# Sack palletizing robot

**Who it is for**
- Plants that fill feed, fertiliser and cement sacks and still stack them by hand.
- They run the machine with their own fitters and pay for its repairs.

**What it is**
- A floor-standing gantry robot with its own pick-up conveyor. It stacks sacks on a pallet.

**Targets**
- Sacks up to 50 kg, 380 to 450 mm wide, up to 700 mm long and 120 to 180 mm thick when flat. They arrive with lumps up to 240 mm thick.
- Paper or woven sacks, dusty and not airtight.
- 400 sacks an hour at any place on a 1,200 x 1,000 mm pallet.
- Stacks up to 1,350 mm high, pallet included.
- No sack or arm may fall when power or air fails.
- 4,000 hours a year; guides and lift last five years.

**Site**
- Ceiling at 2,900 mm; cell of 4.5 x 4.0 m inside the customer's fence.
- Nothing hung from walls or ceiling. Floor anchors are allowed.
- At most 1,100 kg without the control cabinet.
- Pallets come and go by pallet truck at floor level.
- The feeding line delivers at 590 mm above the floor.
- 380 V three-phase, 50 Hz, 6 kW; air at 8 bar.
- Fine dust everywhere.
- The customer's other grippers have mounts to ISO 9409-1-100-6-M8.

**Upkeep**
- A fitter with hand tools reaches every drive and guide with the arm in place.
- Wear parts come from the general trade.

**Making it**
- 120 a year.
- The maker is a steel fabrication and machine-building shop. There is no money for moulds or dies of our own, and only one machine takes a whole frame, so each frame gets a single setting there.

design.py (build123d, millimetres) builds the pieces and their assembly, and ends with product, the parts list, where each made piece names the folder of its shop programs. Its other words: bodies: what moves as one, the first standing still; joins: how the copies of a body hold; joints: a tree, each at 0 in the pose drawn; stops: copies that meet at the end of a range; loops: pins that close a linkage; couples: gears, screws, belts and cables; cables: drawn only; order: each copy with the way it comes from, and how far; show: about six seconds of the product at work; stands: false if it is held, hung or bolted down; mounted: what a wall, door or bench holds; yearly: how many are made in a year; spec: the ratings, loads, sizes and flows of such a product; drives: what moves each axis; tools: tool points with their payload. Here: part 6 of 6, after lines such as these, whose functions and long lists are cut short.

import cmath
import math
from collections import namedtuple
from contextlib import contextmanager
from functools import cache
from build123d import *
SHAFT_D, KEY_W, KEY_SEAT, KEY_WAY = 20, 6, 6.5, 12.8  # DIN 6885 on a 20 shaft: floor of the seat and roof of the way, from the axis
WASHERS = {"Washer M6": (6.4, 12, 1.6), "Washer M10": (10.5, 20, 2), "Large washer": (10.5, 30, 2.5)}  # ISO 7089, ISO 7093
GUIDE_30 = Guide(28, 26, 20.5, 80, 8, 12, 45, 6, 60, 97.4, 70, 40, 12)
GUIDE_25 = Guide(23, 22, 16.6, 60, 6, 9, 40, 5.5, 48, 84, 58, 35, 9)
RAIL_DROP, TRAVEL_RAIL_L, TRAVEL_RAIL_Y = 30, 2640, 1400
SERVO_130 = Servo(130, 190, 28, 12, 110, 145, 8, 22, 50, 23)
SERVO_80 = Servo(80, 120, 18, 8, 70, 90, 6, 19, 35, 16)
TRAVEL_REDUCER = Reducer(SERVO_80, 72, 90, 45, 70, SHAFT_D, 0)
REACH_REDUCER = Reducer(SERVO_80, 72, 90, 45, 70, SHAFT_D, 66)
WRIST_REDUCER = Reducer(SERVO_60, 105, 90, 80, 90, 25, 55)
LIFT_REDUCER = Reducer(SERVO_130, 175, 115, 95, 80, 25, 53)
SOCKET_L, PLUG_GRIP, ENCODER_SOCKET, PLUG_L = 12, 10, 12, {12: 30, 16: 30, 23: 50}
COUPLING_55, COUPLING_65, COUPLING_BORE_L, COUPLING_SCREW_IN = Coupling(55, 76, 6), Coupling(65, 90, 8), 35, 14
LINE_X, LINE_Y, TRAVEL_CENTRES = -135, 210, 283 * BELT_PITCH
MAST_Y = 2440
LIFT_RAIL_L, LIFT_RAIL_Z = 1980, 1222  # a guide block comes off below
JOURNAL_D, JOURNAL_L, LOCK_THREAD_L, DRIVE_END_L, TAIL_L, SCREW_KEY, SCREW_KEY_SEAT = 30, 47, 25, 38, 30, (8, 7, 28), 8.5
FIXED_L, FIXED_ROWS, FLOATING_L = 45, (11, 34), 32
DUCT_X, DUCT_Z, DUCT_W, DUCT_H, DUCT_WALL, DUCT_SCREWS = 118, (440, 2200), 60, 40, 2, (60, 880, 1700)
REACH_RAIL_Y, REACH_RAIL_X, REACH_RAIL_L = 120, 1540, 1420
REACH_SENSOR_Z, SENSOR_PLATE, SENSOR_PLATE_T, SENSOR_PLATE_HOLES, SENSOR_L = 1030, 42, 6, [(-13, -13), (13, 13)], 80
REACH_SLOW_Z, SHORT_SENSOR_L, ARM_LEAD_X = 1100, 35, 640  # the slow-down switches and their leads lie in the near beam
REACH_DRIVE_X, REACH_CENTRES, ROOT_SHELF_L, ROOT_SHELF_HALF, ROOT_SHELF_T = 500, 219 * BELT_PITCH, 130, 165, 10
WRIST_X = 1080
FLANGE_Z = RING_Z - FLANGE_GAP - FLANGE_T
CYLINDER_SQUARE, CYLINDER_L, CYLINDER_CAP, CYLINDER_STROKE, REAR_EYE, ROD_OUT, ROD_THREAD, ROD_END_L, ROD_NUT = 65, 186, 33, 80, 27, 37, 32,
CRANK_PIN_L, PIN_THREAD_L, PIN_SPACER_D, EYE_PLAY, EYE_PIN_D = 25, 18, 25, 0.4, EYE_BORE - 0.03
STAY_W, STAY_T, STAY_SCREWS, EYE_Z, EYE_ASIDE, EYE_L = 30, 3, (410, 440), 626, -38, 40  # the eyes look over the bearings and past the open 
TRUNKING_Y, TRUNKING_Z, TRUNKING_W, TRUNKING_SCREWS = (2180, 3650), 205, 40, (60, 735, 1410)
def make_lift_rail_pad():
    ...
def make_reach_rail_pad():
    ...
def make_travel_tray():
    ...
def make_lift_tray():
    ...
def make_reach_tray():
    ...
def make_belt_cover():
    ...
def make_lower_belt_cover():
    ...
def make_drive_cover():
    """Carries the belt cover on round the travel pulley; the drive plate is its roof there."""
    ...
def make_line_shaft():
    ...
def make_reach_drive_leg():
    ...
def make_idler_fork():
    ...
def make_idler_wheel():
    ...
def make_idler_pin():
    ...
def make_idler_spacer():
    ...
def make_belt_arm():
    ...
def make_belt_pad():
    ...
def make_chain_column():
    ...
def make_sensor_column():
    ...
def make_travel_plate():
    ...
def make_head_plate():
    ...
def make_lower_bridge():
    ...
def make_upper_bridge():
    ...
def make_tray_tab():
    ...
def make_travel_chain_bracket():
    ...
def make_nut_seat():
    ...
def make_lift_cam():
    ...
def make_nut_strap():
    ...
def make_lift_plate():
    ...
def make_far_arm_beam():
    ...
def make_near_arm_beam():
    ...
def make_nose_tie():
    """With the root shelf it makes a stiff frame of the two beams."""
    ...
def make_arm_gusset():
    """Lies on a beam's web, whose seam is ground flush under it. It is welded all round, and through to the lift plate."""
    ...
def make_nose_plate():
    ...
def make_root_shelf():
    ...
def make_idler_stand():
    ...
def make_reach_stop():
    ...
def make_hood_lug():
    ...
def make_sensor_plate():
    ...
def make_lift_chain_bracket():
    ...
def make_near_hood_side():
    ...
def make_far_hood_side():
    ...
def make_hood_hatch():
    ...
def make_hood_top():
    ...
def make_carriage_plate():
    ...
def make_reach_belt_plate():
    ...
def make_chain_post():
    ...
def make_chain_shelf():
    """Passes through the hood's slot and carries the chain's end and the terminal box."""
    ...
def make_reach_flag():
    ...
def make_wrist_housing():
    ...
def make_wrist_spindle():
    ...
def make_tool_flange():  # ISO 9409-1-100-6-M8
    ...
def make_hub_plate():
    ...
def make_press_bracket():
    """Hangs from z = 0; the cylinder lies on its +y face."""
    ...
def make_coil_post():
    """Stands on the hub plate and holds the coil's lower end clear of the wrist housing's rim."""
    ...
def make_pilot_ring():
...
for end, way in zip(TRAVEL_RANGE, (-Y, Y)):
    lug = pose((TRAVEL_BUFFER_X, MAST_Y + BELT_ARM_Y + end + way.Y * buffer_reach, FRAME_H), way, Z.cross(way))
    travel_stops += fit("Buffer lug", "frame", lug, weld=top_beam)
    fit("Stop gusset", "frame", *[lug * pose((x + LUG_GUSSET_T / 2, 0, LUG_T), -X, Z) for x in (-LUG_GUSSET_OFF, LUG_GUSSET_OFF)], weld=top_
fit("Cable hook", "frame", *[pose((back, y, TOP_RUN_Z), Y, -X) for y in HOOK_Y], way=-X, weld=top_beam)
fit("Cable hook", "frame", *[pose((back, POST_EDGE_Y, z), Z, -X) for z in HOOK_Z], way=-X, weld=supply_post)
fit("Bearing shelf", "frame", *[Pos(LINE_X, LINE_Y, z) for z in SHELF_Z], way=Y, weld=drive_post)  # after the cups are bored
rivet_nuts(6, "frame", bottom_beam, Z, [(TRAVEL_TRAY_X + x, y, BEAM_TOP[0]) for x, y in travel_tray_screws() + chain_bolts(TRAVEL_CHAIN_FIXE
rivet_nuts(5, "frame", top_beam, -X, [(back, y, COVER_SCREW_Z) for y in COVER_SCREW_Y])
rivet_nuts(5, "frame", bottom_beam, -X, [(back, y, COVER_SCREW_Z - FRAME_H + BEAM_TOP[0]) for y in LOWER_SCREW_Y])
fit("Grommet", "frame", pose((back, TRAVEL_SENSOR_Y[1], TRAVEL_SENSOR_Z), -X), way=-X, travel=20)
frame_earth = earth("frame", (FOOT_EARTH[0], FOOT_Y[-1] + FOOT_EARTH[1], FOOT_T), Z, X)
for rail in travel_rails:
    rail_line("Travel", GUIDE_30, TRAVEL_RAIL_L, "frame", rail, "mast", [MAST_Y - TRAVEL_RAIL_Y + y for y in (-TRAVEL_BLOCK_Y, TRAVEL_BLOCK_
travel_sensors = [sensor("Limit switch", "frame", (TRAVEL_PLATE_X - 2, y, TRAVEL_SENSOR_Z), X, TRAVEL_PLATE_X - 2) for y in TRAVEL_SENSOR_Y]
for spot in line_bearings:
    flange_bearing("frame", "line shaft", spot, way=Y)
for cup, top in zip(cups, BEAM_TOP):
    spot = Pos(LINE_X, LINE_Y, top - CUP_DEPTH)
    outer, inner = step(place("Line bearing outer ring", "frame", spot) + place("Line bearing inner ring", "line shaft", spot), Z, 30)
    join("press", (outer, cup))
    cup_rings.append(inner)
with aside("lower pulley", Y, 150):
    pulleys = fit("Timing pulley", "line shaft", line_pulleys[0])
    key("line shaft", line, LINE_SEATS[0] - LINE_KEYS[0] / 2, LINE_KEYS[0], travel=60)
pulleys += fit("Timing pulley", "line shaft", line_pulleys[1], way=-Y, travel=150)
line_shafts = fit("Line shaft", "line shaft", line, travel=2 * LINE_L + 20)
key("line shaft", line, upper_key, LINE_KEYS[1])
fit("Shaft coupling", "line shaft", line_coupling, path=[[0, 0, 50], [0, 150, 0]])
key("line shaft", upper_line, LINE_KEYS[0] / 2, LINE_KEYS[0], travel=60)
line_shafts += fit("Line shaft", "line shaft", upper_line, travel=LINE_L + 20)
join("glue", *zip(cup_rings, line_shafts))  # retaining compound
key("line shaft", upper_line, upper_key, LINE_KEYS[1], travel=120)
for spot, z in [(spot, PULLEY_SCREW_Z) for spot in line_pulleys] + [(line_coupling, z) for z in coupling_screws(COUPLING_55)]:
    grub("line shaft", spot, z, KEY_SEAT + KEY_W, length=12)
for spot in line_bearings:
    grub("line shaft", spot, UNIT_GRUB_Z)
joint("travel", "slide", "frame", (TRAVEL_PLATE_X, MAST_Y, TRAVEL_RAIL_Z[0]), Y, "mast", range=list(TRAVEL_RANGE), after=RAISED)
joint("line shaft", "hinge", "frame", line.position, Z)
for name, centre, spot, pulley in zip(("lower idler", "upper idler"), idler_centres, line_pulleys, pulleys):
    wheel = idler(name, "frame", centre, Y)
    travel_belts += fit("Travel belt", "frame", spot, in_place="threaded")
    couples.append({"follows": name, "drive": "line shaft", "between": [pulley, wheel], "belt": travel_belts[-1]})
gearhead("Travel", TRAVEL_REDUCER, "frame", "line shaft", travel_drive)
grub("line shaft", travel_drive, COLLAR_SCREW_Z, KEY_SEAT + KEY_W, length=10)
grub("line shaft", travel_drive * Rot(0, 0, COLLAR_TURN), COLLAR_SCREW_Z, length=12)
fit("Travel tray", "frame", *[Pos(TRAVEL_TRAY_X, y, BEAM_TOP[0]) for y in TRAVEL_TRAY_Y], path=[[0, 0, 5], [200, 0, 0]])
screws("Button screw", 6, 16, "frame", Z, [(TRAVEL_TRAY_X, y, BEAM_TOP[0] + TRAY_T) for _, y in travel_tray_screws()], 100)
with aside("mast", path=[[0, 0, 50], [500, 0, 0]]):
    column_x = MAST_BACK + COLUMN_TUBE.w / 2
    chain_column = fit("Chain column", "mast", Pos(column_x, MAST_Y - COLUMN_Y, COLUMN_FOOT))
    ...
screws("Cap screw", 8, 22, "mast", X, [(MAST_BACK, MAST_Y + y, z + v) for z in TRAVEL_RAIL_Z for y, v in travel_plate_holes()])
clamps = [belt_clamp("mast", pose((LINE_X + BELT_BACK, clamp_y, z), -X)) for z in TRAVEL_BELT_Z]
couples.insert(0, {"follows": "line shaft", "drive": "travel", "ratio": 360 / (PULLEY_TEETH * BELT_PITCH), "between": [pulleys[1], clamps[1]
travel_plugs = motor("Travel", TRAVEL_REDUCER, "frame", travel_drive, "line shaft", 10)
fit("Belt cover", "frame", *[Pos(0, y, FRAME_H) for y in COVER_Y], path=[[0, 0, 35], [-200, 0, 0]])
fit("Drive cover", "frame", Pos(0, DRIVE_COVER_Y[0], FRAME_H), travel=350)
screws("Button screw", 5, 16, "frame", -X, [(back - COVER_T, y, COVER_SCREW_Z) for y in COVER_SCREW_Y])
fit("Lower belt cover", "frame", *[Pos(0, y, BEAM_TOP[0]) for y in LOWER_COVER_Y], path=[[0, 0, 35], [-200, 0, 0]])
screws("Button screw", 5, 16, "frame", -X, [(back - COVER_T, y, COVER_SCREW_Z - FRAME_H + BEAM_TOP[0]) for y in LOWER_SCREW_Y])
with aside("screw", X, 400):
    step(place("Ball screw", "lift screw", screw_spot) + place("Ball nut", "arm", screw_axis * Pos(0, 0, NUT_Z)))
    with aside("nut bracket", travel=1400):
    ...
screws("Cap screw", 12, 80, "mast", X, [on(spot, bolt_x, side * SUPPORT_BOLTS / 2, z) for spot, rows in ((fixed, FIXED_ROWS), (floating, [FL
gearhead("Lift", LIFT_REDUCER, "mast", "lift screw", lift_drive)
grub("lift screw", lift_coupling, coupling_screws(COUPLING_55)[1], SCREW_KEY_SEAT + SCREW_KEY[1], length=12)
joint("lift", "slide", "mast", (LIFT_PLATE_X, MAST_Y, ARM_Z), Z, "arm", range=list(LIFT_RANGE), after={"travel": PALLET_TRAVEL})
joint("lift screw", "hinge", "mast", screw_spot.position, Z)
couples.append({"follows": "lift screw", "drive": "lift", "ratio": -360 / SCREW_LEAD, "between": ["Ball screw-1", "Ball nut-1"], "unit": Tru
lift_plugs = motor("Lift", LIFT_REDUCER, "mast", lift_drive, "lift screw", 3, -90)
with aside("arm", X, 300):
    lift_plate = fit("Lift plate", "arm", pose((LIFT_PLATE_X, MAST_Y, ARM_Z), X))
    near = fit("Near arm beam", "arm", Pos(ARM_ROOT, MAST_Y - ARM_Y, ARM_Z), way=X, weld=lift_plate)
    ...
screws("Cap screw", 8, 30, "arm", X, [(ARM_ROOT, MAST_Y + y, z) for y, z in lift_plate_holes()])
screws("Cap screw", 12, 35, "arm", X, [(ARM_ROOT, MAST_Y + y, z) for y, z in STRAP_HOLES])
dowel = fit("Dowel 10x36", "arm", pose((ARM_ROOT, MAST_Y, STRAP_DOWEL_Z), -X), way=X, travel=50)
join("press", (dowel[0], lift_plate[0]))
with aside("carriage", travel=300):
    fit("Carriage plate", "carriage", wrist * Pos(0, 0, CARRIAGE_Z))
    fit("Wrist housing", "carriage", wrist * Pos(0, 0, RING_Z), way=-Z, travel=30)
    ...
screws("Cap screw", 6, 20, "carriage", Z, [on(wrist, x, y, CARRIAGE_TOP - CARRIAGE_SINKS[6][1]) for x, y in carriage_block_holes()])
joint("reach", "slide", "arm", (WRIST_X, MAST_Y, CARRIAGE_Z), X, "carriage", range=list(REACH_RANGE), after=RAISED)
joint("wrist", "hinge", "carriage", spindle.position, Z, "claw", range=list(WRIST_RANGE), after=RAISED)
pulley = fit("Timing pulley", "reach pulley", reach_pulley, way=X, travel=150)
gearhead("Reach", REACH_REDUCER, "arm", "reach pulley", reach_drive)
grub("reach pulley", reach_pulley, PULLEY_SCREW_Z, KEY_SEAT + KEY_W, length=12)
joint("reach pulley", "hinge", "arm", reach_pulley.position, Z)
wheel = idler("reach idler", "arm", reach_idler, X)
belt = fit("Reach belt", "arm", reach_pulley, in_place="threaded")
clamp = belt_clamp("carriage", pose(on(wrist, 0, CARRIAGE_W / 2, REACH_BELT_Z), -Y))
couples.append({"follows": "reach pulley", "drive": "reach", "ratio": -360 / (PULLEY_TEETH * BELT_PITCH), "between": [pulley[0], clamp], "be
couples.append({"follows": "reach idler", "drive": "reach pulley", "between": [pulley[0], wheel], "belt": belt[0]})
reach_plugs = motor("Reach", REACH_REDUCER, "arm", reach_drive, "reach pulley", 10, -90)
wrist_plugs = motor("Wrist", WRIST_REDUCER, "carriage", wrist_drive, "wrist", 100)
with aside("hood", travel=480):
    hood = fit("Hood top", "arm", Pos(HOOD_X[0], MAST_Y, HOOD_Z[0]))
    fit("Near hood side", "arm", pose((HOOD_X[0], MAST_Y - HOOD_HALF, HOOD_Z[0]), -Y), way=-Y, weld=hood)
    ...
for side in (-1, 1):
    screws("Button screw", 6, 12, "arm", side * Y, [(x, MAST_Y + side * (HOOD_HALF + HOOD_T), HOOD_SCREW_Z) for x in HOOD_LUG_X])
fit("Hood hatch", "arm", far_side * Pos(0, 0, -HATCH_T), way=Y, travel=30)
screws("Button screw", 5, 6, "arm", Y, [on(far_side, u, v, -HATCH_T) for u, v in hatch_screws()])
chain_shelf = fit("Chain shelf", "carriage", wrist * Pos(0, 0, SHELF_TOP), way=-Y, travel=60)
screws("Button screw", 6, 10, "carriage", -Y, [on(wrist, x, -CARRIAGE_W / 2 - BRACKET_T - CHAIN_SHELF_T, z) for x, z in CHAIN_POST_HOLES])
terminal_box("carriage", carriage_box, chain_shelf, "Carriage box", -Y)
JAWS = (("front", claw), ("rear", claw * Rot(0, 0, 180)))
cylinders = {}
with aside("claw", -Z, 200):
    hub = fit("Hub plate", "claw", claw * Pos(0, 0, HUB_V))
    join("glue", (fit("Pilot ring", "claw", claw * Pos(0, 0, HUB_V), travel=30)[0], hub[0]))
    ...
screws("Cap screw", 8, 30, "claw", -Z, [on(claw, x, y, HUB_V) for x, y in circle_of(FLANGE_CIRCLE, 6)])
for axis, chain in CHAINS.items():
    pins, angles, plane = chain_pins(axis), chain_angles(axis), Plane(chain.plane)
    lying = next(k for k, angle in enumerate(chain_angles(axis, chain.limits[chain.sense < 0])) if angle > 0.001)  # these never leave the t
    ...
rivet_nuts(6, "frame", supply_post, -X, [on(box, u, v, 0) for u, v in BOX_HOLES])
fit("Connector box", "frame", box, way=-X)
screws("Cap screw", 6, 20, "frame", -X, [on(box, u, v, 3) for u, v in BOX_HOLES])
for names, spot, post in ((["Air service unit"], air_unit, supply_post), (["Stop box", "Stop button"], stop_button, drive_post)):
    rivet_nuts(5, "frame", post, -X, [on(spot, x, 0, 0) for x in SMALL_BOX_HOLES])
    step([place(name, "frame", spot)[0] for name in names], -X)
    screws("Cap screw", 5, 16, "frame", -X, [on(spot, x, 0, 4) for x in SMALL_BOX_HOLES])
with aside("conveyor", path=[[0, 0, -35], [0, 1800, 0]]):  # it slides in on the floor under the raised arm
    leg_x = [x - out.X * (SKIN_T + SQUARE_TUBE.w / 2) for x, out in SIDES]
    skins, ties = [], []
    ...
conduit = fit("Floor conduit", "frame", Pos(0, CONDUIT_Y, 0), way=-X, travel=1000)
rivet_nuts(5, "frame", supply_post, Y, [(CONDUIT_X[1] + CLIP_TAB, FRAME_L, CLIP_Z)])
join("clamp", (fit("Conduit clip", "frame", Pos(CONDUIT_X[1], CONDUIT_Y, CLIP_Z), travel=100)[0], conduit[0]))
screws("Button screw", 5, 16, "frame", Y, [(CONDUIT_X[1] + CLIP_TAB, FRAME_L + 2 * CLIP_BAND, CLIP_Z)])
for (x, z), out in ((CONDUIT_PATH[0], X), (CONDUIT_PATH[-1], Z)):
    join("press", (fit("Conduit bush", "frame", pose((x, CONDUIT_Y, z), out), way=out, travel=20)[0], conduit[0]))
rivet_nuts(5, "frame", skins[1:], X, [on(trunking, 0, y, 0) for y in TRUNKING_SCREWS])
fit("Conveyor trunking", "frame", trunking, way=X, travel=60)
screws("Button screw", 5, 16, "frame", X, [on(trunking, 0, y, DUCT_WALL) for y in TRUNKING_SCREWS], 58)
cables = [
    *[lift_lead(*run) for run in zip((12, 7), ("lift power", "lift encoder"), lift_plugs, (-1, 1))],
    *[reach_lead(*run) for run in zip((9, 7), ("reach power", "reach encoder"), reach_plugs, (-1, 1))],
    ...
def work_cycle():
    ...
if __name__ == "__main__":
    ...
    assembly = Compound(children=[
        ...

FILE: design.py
        *[spot * make_rivet_nut(6) for spot in places["Rivet nut M6"]],  # Rivet nut M6
        *[spot * make_rivet_nut(5) for spot in places["Rivet nut M5"]],  # Rivet nut M5
        *[spot * make_grommet() for spot in places["Grommet"]],  # Grommet
        *[spot * make_earth_tag() for spot in places["Earth tag"]],  # Earth tag
        *[spot * make_cap_screw(6, 10) for spot in places["Cap screw M6x10"]],  # Cap screw M6x10
        *[spot * make_rail(GUIDE_30, TRAVEL_RAIL_L) for spot in places["Travel rail"]],  # Travel rail
        *[spot * make_cap_screw(8, 25) for spot in places["Cap screw M8x25, thread lock"]],  # Cap screw M8x25, thread lock
        *[spot * make_guide_block(GUIDE_30) for spot in places["Travel guide block"]],  # Travel guide block
        *[spot * make_sensor(SENSOR_L) for spot in places["Limit switch"]],  # Limit switch
        *[spot * make_nut(12, 6) for spot in places["Sensor nut"]],  # Sensor nut
        *[spot * make_unit_housing() for spot in places["Flange bearing housing"]],  # Flange bearing housing
        *[spot * make_unit_ring() for spot in places["Flange bearing inner ring"]],  # Flange bearing inner ring
        *[spot * make_hexagon_bolt(10, 25) for spot in places["Hexagon bolt M10x25, thread lock"]],  # Hexagon bolt M10x25, thread lock
        *[spot * make_line_outer_ring() for spot in places["Line bearing outer ring"]],  # Line bearing outer ring
        *[spot * make_line_inner_ring() for spot in places["Line bearing inner ring"]],  # Line bearing inner ring
        *[spot * make_pulley() for spot in places["Timing pulley"]],  # Timing pulley
        *[spot * make_key(6, 6, 50) for spot in places["Key 6x6x50"]],  # Key 6x6x50
        *[spot * make_line_shaft() for spot in places["Line shaft"]],  # Line shaft
        *[spot * make_key(6, 6, 100) for spot in places["Key 6x6x100"]],  # Key 6x6x100
        *[spot * make_coupling(SHAFT_D, COUPLING_55) for spot in places["Shaft coupling"]],  # Shaft coupling
        *[spot * make_set_screw(6, 12) for spot in places["Set screw M6x12, thread lock"]],  # Set screw M6x12, thread lock
        *[spot * make_set_screw(6, 6) for spot in places["Set screw M6x6, thread lock"]],  # Set screw M6x6, thread lock
        *[spot * make_idler_fork() for spot in places["Idler fork"]],  # Idler fork
        *[spot * make_idler_wheel() for spot in places["Idler wheel"]],  # Idler wheel
        *[spot * make_idler_outer_ring() for spot in places["Idler bearing outer ring"]],  # Idler bearing outer ring
        *[spot * make_idler_inner_ring() for spot in places["Idler bearing inner ring"]],  # Idler bearing inner ring
        *[spot * make_circlip() for spot in places["Circlip"]],  # Circlip
        *[spot * make_idler_spacer() for spot in places["Idler spacer"]],  # Idler spacer
        *[spot * make_idler_pin() for spot in places["Idler pin"]],  # Idler pin
        *[spot * make_set_screw(6, 10) for spot in places["Set screw M6x10, thread lock"]],  # Set screw M6x10, thread lock
        *[spot * make_hexagon_bolt(12, 50) for spot in places["Hexagon bolt M12x50"]],  # Hexagon bolt M12x50
        *[spot * make_nut(12) for spot in places["Nut M12"]],  # Nut M12
        *[spot * make_belt(TRAVEL_CENTRES) for spot in places["Travel belt"]],  # Travel belt
        *[spot * make_reducer_case(TRAVEL_REDUCER) for spot in places["Travel reducer"]],  # Travel reducer
        *[spot * make_reducer_input(TRAVEL_REDUCER) for spot in places["Travel reducer input"]],  # Travel reducer input
        *[spot * make_reducer_output(TRAVEL_REDUCER) for spot in places["Travel reducer output"]],  # Travel reducer output
        *[spot * make_cap_screw(8, 20) for spot in places["Cap screw M8x20, thread lock"]],  # Cap screw M8x20, thread lock
        *[spot * make_travel_tray() for spot in places["Travel tray"]],  # Travel tray
        *[spot * make_button_screw(6, 16) for spot in places["Button screw M6x16, thread lock"]],  # Button screw M6x16, thread lock
        *[spot * make_chain_column() for spot in places["Chain column"]],  # Chain column
        *[spot * make_lower_bridge() for spot in places["Lower bridge"]],  # Lower bridge
        *[spot * make_upper_bridge() for spot in places["Upper bridge"]],  # Upper bridge
        *[spot * make_sensor_column() for spot in places["Sensor column"]],  # Sensor column
        *[spot * make_travel_plate() for spot in places["Travel plate"]],  # Travel plate
        *[spot * make_head_plate() for spot in places["Head plate"]],  # Head plate
        *[spot * make_lift_rail_pad() for spot in places["Lift rail pad"]],  # Lift rail pad
        *[spot * make_belt_arm() for spot in places["Belt arm"]],  # Belt arm
        *[spot * make_belt_pad() for spot in places["Belt pad"]],  # Belt pad
        *[spot * make_tray_tab() for spot in places["Tray tab"]],  # Tray tab
        *[spot * make_lift_tray() for spot in places["Lift tray"]],  # Lift tray
        *[spot * make_travel_chain_bracket() for spot in places["Travel chain bracket"]],  # Travel chain bracket
        *[spot * make_buffer() for spot in places["Buffer"]],  # Buffer
        *[spot * make_rail(GUIDE_30, LIFT_RAIL_L) for spot in places["Lift rail"]],  # Lift rail
        *[spot * make_guide_block(GUIDE_30) for spot in places["Lift guide block"]],  # Lift guide block
        *[spot * make_duct(DUCT_Z[1] - DUCT_Z[0], DUCT_W, DUCT_SCREWS, 20) for spot in places["Mast duct"]],  # Mast duct
        *[spot * make_button_screw(5, 16) for spot in places["Button screw M5x16, thread lock"]],  # Button screw M5x16, thread lock
        *[spot * make_terminal_box() for spot in places["Terminal box"]],  # Terminal box
        *[spot * make_cap_screw(5, 16) for spot in places["Cap screw M5x16, thread lock"]],  # Cap screw M5x16, thread lock
        *[spot * make_cap_screw(8, 22) for spot in places["Cap screw M8x22, thread lock"]],  # Cap screw M8x22, thread lock
        *[spot * make_belt_clamp() for spot in places["Belt clamp"]],  # Belt clamp
        *[spot * make_cap_screw(6, 20) for spot in places["Cap screw M6x20, thread lock"]],  # Cap screw M6x20, thread lock
        *[spot * make_servo_case(TRAVEL_REDUCER.servo) for spot in places["Travel motor"]],  # Travel motor
        *[spot * make_servo_rotor(TRAVEL_REDUCER.servo) for spot in places["Travel motor rotor"]],  # Travel motor rotor
        *[spot * make_plug(SERVO_80.socket) for spot in places["Servo plug"]],  # Servo plug
        *[spot * make_plug(ENCODER_SOCKET) for spot in places["Encoder plug"]],  # Encoder plug
        *[spot * make_belt_cover() for spot in places["Belt cover"]],  # Belt cover
        *[spot * make_drive_cover() for spot in places["Drive cover"]],  # Drive cover
        *[spot * make_lower_belt_cover() for spot in places["Lower belt cover"]],  # Lower belt cover
        *[spot * make_ball_screw() for spot in places["Ball screw"]],  # Ball screw
        *[spot * make_ball_nut() for spot in places["Ball nut"]],  # Ball nut
        *[spot * make_nut_seat() for spot in places["Nut seat"]],  # Nut seat
        *[spot * make_nut_strap() for spot in places["Nut strap"]],  # Nut strap
        *[spot * make_lift_cam() for spot in places["Lift cam"]],  # Lift cam
        *[spot * make_cap_screw(10, 40) for spot in places["Cap screw M10x40, thread lock"]],  # Cap screw M10x40, thread lock
        *[spot * make_support_housing(FIXED_L, FIXED_ROWS) for spot in places["Fixed support housing"]],  # Fixed support housing
        *[spot * make_support_ring(FIXED_L, JOURNAL_L - FIXED_L) for spot in places["Fixed support inner ring"]],  # Fixed support inner ring
        *[spot * make_screw_lock_nut() for spot in places["Screw lock nut"]],  # Screw lock nut
        *[spot * make_support_housing(FLOATING_L, (FLOATING_L / 2,)) for spot in places["Floating support housing"]],  # Floating support housing
        *[spot * make_support_ring(FLOATING_L, 0) for spot in places["Floating support inner ring"]],  # Floating support inner ring
        *[spot * make_key(8, 7, 28) for spot in places["Key 8x7x28"]],  # Key 8x7x28
        *[spot * make_coupling(LIFT_REDUCER.shaft, COUPLING_55) for spot in places["Lift coupling"]],  # Lift coupling
        *[spot * make_cap_screw(12, 80) for spot in places["Cap screw M12x80, thread lock"]],  # Cap screw M12x80, thread lock
        *[spot * make_ring_gear() for spot in places["Lift reducer ring gear"]],  # Lift reducer ring gear
        *[spot * make_reducer_case(LIFT_REDUCER) for spot in places["Lift reducer"]],  # Lift reducer
        *[spot * make_reducer_input(LIFT_REDUCER) for spot in places["Lift reducer input"]],  # Lift reducer input

        *[spot * make_reducer_output(LIFT_REDUCER) for spot in places["Lift reducer output"]],  # Lift reducer output
        *[spot * make_cap_screw(10, 30) for spot in places["Cap screw M10x30, thread lock"]],  # Cap screw M10x30, thread lock
        *[spot * make_servo_case(LIFT_REDUCER.servo) for spot in places["Lift motor"]],  # Lift motor
        *[spot * make_servo_rotor(LIFT_REDUCER.servo) for spot in places["Lift motor rotor"]],  # Lift motor rotor
        *[spot * make_plug(SERVO_130.socket) for spot in places["Lift power plug"]],  # Lift power plug
        *[spot * make_lift_plate() for spot in places["Lift plate"]],  # Lift plate
        *[spot * make_near_arm_beam() for spot in places["Near arm beam"]],  # Near arm beam
        *[spot * make_far_arm_beam() for spot in places["Far arm beam"]],  # Far arm beam
        *[spot * make_nose_tie() for spot in places["Nose tie"]],  # Nose tie
        *[spot * make_nose_plate() for spot in places["Nose plate"]],  # Nose plate
        *[spot * make_arm_gusset() for spot in places["Arm gusset"]],  # Arm gusset
        *[spot * make_reach_rail_pad() for spot in places["Reach rail pad"]],  # Reach rail pad
        *[spot * make_hood_lug() for spot in places["Hood lug"]],  # Hood lug
        *[spot * make_root_shelf() for spot in places["Root shelf"]],  # Root shelf
        *[spot * make_reach_drive_leg() for spot in places["Reach drive leg"]],  # Reach drive leg
        *[spot * make_reach_stop() for spot in places["Reach stop"]],  # Reach stop
        *[spot * make_idler_stand() for spot in places["Idler stand"]],  # Idler stand
        *[spot * make_lift_chain_bracket() for spot in places["Lift chain bracket"]],  # Lift chain bracket
        *[spot * make_reach_tray() for spot in places["Reach tray"]],  # Reach tray
        *[spot * make_rail(GUIDE_25, REACH_RAIL_L) for spot in places["Reach rail"]],  # Reach rail
        *[spot * make_cap_screw(6, 22) for spot in places["Cap screw M6x22, thread lock"]],  # Cap screw M6x22, thread lock
        *[spot * make_guide_block(GUIDE_25) for spot in places["Reach guide block"]],  # Reach guide block
        *[spot * make_sensor_plate() for spot in places["Sensor plate"]],  # Sensor plate
        *[spot * make_sensor(SHORT_SENSOR_L) for spot in places["Short limit switch"]],  # Short limit switch
        *[spot * make_cap_screw(5, 12) for spot in places["Cap screw M5x12, thread lock"]],  # Cap screw M5x12, thread lock
        *[spot * make_cap_screw(8, 30) for spot in places["Cap screw M8x30, thread lock"]],  # Cap screw M8x30, thread lock
        *[spot * make_cap_screw(12, 35) for spot in places["Cap screw M12x35, thread lock"]],  # Cap screw M12x35, thread lock
        *[spot * make_dowel(10, 36) for spot in places["Dowel 10x36"]],  # Dowel 10x36
        *[spot * make_carriage_plate() for spot in places["Carriage plate"]],  # Carriage plate
        *[spot * make_wrist_housing() for spot in places["Wrist housing"]],  # Wrist housing
        *[spot * make_wrist_outer_ring() for spot in places["Wrist bearing outer ring"]],  # Wrist bearing outer ring
        *[spot * make_wrist_inner_ring() for spot in places["Wrist bearing inner ring"]],  # Wrist bearing inner ring
        *[spot * make_wrist_spindle() for spot in places["Wrist spindle"]],  # Wrist spindle
        *[spot * make_cap_screw(5, 22) for spot in places["Cap screw M5x22, thread lock"]],  # Cap screw M5x22, thread lock
        *[spot * make_coupling(WRIST_REDUCER.shaft, COUPLING_65) for spot in places["Wrist coupling"]],  # Wrist coupling
        *[spot * make_set_screw(8, 16) for spot in places["Set screw M8x16, thread lock"]],  # Set screw M8x16, thread lock
        *[spot * make_cap_screw(5, 20) for spot in places["Cap screw M5x20, thread lock"]],  # Cap screw M5x20, thread lock
        *[spot * make_reducer_case(WRIST_REDUCER) for spot in places["Wrist reducer"]],  # Wrist reducer
        *[spot * make_reducer_input(WRIST_REDUCER) for spot in places["Wrist reducer input"]],  # Wrist reducer input
        *[spot * make_reducer_output(WRIST_REDUCER) for spot in places["Wrist reducer output"]],  # Wrist reducer output
        *[spot * make_tool_flange() for spot in places["Tool flange"]],  # Tool flange
        *[spot * make_reach_belt_plate() for spot in places["Reach belt plate"]],  # Reach belt plate
        *[spot * make_button_screw(6, 25) for spot in places["Button screw M6x25, thread lock"]],  # Button screw M6x25, thread lock
        *[spot * make_chain_post() for spot in places["Chain post"]],  # Chain post
        *[spot * make_cable_gland() for spot in places["Cable gland"]],  # Cable gland
        *[spot * make_reach_flag() for spot in places["Reach flag"]],  # Reach flag
        *[spot * make_reducer_case(REACH_REDUCER) for spot in places["Reach reducer"]],  # Reach reducer
        *[spot * make_reducer_input(REACH_REDUCER) for spot in places["Reach reducer input"]],  # Reach reducer input
        *[spot * make_reducer_output(REACH_REDUCER) for spot in places["Reach reducer output"]],  # Reach reducer output
        *[spot * make_belt(REACH_CENTRES) for spot in places["Reach belt"]],  # Reach belt
        *[spot * make_servo_case(REACH_REDUCER.servo) for spot in places["Reach motor"]],  # Reach motor
        *[spot * make_servo_rotor(REACH_REDUCER.servo) for spot in places["Reach motor rotor"]],  # Reach motor rotor
        *[spot * make_servo_case(WRIST_REDUCER.servo) for spot in places["Wrist motor"]],  # Wrist motor
        *[spot * make_servo_rotor(WRIST_REDUCER.servo) for spot in places["Wrist motor rotor"]],  # Wrist motor rotor
        *[spot * make_hood_top() for spot in places["Hood top"]],  # Hood top
        *[spot * make_near_hood_side() for spot in places["Near hood side"]],  # Near hood side
        *[spot * make_far_hood_side() for spot in places["Far hood side"]],  # Far hood side
        *[spot * make_clinch_nut() for spot in places["Clinch nut"]],  # Clinch nut
        *[spot * make_edge_trim() for spot in places["Edge trim"]],  # Edge trim
        *[spot * make_button_screw(6, 12) for spot in places["Button screw M6x12, thread lock"]],  # Button screw M6x12, thread lock
        *[spot * make_hood_hatch() for spot in places["Hood hatch"]],  # Hood hatch
        *[spot * make_button_screw(5, 6) for spot in places["Button screw M5x6, thread lock"]],  # Button screw M5x6, thread lock
        *[spot * make_chain_shelf() for spot in places["Chain shelf"]],  # Chain shelf
        *[spot * make_button_screw(6, 10) for spot in places["Button screw M6x10, thread lock"]],  # Button screw M6x10, thread lock
        *[spot * make_carriage_box() for spot in places["Carriage box"]],  # Carriage box
        *[spot * make_hub_plate() for spot in places["Hub plate"]],  # Hub plate
        *[spot * make_pilot_ring() for spot in places["Pilot ring"]],  # Pilot ring
        *[spot * make_dowel(8, 24) for spot in places["Dowel 8x24"]],  # Dowel 8x24
        *[spot * make_claw_spine() for spot in places["Claw spine"]],  # Claw spine
        *[spot * make_press_body() for spot in places["Press cylinder"]],  # Press cylinder
        *[spot * make_press_slide() for spot in places["Press cylinder slide"]],  # Press cylinder slide
        *[spot * make_press_bracket() for spot in places["Press bracket"]],  # Press bracket
        *[spot * make_cap_screw(6, 30) for spot in places["Cap screw M6x30, thread lock"]],  # Cap screw M6x30, thread lock
        *[spot * make_cap_screw(6, 25) for spot in places["Cap screw M6x25, thread lock"]],  # Cap screw M6x25, thread lock
        *[spot * make_pressure_plate() for spot in places["Pressure plate"]],  # Pressure plate
        *[spot * make_coil_post() for spot in places["Coil post"]],  # Coil post
        *[spot * make_line_clamp() for spot in places["Line clamp"]],  # Line clamp
        *[spot * make_cap_screw(5, 8) for spot in places["Cap screw M5x8, thread lock"]],  # Cap screw M5x8, thread lock
        *[spot * make_valve_island() for spot in places["Valve island"]],  # Valve island
        *[spot * make_cap_screw(5, 25) for spot in places["Cap screw M5x25, thread lock"]],  # Cap screw M5x25, thread lock
        *[spot * make_claw_cheek() for spot in places["Claw cheek"]],  # Claw cheek
        *[spot * make_jaw_shaft() for spot in places["Jaw shaft"]],  # Jaw shaft
        *[spot * make_key(6, 6, 28) for spot in places["Key 6x6x28"]],  # Key 6x6x28
        *[spot * make_swing_arm() for spot in places["Swing arm"]],  # Swing arm
        *[spot * make_set_screw(6, 16) for spot in places["Set screw M6x16, thread lock"]],  # Set screw M6x16, thread lock
        *[spot * make_finger_bar() for spot in places["Finger bar"]],  # Finger bar
        *[spot * make_button_screw(8, 45) for spot in places["Button screw M8x45, thread lock"]],  # Button screw M8x45, thread lock
        *[spot * make_finger() for spot in places["Finger"]],  # Finger
        *[spot * make_button_screw(6, 20) for spot in places["Button screw M6x20, thread lock"]],  # Button screw M6x20, thread lock
        *[spot * make_jaw_crank() for spot in places["Jaw crank"]],  # Jaw crank
        *[spot * make_crank_washer() for spot in places["Crank washer"]],  # Crank washer
        *[spot * make_hexagon_bolt(6, 16) for spot in places["Hexagon bolt M6x16, thread lock"]],  # Hexagon bolt M6x16, thread lock
        *[spot * make_cylinder_body() for spot in places["Jaw cylinder"]],  # Jaw cylinder
        *[spot * make_cylinder_rod() for spot in places["Jaw cylinder rod"]],  # Jaw cylinder rod
        *[spot * make_nut(16, ROD_NUT) for spot in places["Rod nut"]],  # Rod nut
        *[spot * make_rod_end() for spot in places["Rod end"]],  # Rod end
        *[spot * make_anchor_bush() for spot in places["Anchor bush"]],  # Anchor bush
        *[spot * make_washer(*WASHERS["Washer M10"]) for spot in places["Washer M10"]],  # Washer M10
        *[spot * make_hexagon_bolt(10, 65) for spot in places["Hexagon bolt M10x65, thread lock"]],  # Hexagon bolt M10x65, thread lock
        *[spot * make_crank_spacer() for spot in places["Crank spacer"]],  # Crank spacer
        *[spot * make_shoulder_screw(CRANK_PIN_L) for spot in places["Crank pin"]],  # Crank pin
        *[spot * make_chain_end(-1) for spot in places["Chain fixed end"]],  # Chain fixed end
        *[spot * make_chain_end(1) for spot in places["Chain moving end"]],  # Chain moving end
        *[spot * make_chain_link() for spot in places["Chain link"]],  # Chain link
        *[spot * make_nut(6) for spot in places["Nut M6"]],  # Nut M6
        *[spot * make_connector_box() for spot in places["Connector box"]],  # Connector box
        *[spot * make_air_unit() for spot in places["Air service unit"]],  # Air service unit
        *[spot * make_stop_box() for spot in places["Stop box"]],  # Stop box
        *[spot * make_stop_button() for spot in places["Stop button"]],  # Stop button
        *[spot * make_conveyor_side() for spot in places["Conveyor side"]],  # Conveyor side
        *[spot * make_bearing_comb() for spot in places["Bearing comb"]],  # Bearing comb
        *[spot * make_front_leg() for spot in places["Front leg"]],  # Front leg
        *[spot * make_rear_leg() for spot in places["Rear leg"]],  # Rear leg
        *[spot * make_leg_sleeve() for spot in places["Leg sleeve"]],  # Leg sleeve
        *[spot * make_leg_plate() for spot in places["Leg plate"]],  # Leg plate
        *[spot * make_cross_tie() for spot in places["Cross tie"]],  # Cross tie
        *[spot * make_conveyor_end() for spot in places["Conveyor end"]],  # Conveyor end
        *[spot * make_motor_shelf() for spot in places["Motor shelf"]],  # Motor shelf
        *[spot * make_motor_shim() for spot in places["Motor shim"]],  # Motor shim
        *[spot * make_nut(16, 8) for spot in places["Foot nut"]],  # Foot nut
        *[spot * make_levelling_foot() for spot in places["Levelling foot"]],  # Levelling foot
        *[spot * make_gearmotor_case() for spot in places["Conveyor gearmotor"]],  # Conveyor gearmotor
        *[spot * make_gearmotor_shaft() for spot in places["Conveyor gearmotor shaft"]],  # Conveyor gearmotor shaft
        *[spot * make_sprocket(keyed=True) for spot in places["Drive sprocket"]],  # Drive sprocket
        *[spot * make_set_screw(8, 8) for spot in places["Set screw M8x8, thread lock"]],  # Set screw M8x8, thread lock
        *[spot * make_roller_tube() for spot in places["Roller tube"]],  # Roller tube
        *[spot * make_roller_disc() for spot in places["Roller disc"]],  # Roller disc
        *[spot * make_roller_shaft() for spot in places["Roller shaft"]],  # Roller shaft
        *[spot * make_sprocket() for spot in places["Sprocket"]],  # Sprocket
        *[spot * make_roller_chain(20) for spot in places["Drive chain"]],  # Drive chain
        *[spot * make_roller_chain(10) for spot in places["Roller chain"]],  # Roller chain
        *[spot * make_chain_guard() for spot in places["Chain guard"]],  # Chain guard
        *[spot * make_eye_bracket() for spot in places["Eye bracket"]],  # Eye bracket
        *[spot * make_sensor(EYE_L) for spot in places["Photo eye"]],  # Photo eye
        *[spot * make_guide_stay() for spot in places["Guide stay"]],  # Guide stay
        *[spot * make_far_guide() for spot in places["Far guide"]],  # Far guide
        *[spot * make_guide_arm() for spot in places["Guide arm"]],  # Guide arm
        *[spot * make_washer(*WASHERS["Washer M6"]) for spot in places["Washer M6"]],  # Washer M6
        *[spot * make_hexagon_bolt(6, 16) for spot in places["Hexagon bolt M6x16"]],  # Hexagon bolt M6x16
        *[spot * make_near_guide() for spot in places["Near guide"]],  # Near guide
        *[spot * make_drum_post() for spot in places["Drum post"]],  # Drum post
        *[spot * make_post_sleeve() for spot in places["Post sleeve"]],  # Post sleeve
        *[spot * make_drum_stop() for spot in places["Drum stop"]],  # Drum stop
        *[spot * make_hexagon_bolt(10, 140) for spot in places["Hexagon bolt M10x140, thread lock"]],  # Hexagon bolt M10x140, thread lock
        *[spot * make_nut(10) for spot in places["Nut M10"]],  # Nut M10
        *[spot * make_drum_arm() for spot in places["Drum arm"]],  # Drum arm
        *[spot * make_drum_tie() for spot in places["Drum tie"]],  # Drum tie
        *[spot * make_pivot_bush() for spot in places["Pivot bush"]],  # Pivot bush
        *[spot * make_pivot_sleeve() for spot in places["Pivot sleeve"]],  # Pivot sleeve
        *[spot * make_drum_tube() for spot in places["Drum tube"]],  # Drum tube
        *[spot * make_drum_disc() for spot in places["Drum disc"]],  # Drum disc
        *[spot * make_hexagon_bolt(10, 80) for spot in places["Hexagon bolt M10x80, thread lock"]],  # Hexagon bolt M10x80, thread lock
        *[spot * make_washer(*WASHERS["Large washer"]) for spot in places["Large washer"]],  # Large washer
        *[spot * make_hexagon_bolt(10, 60) for spot in places["Hexagon bolt M10x60"]],  # Hexagon bolt M10x60
        *[spot * make_floor_conduit() for spot in places["Floor conduit"]],  # Floor conduit
        *[spot * make_conduit_clip() for spot in places["Conduit clip"]],  # Conduit clip
        *[spot * make_conduit_bush() for spot in places["Conduit bush"]],  # Conduit bush
        *[spot * make_duct(TRUNKING_Y[1] - TRUNKING_Y[0], TRUNKING_W, TRUNKING_SCREWS, 0, TRUNKING_ENTRIES, TRUNKING_OUTLET) for spot in places["Conveyor trunking"]],  # Conveyor trunking
    ])

product = {
    "name": "Gantry bag palletizing robot",
    "yearly": 120,
    "pieces": pieces,
    "bodies": bodies,
    "joins": joins,
    "joints": joints,
    "stops": stops,
    "loops": loops,
    "couples": couples,
    "cables": cables,
    "order": order,
    "drives": [
        # 3.2 N m x 10 x 0.95 on a pitch radius of 40.7
        {"joint": "travel", "by": ["Travel motor-1", "Travel motor rotor-1"], "rated": 745, "peak": 2200, "speed": 1250},
        # 9.5 N m x 3 x 0.95 on a lead of 40 at 0.9, up to 667 mm/s; at full speed the motor turns 3825 rpm and gives 3000 N
        {"joint": "lift", "by": ["Lift motor-1", "Lift motor rotor-1"], "rated": 3820, "peak": 11000, "speed": 850, "brake": True},
        # 2.4 N m x 10 x 0.9 on a pitch radius of 40.7
        {"joint": "reach", "by": ["Reach motor-1", "Reach motor rotor-1"], "rated": 530, "peak": 1550, "speed": 1250},
        # 1.27 N m x 100 x 0.9 is 114; the drive holds it to what the reducer bears
        {"joint": "wrist", "by": ["Wrist motor-1", "Wrist motor rotor-1"], "rated": 100, "peak": 150, "speed": 180},
        # 980 N at 5 bar on a lever of 75; the pilot check valves hold the jaws if the air fails
        *[{"joint": f"{name} jaw", "by": cylinders[f"{name} jaw"], "rated": 70, "peak": 85, "speed": 180} for name, _ in JAWS],
        *[{"joint": f"{name} press", "by": cylinders[f"{name} press"], "rated": 240, "peak": 290, "speed": 300} for name, _ in JAWS],
        {"joint": "conveyor", "by": ["Conveyor gearmotor-1", "Conveyor gearmotor shaft-1"], "rated": 31, "peak": 31, "speed": 560},
    ],
    "tools": [{"on": "Tool flange-1", "at": [WRIST_X, MAST_Y, FLANGE_Z], "payload_kg": 50}],
    "show": work_cycle(),
    "stands": False,
    "mounted": feet + conveyor_feet,  # on floor anchors
    "spec": {"grams": 940000, "size": [None, None, 2600], "volts": 380, "watts": 6000},
}
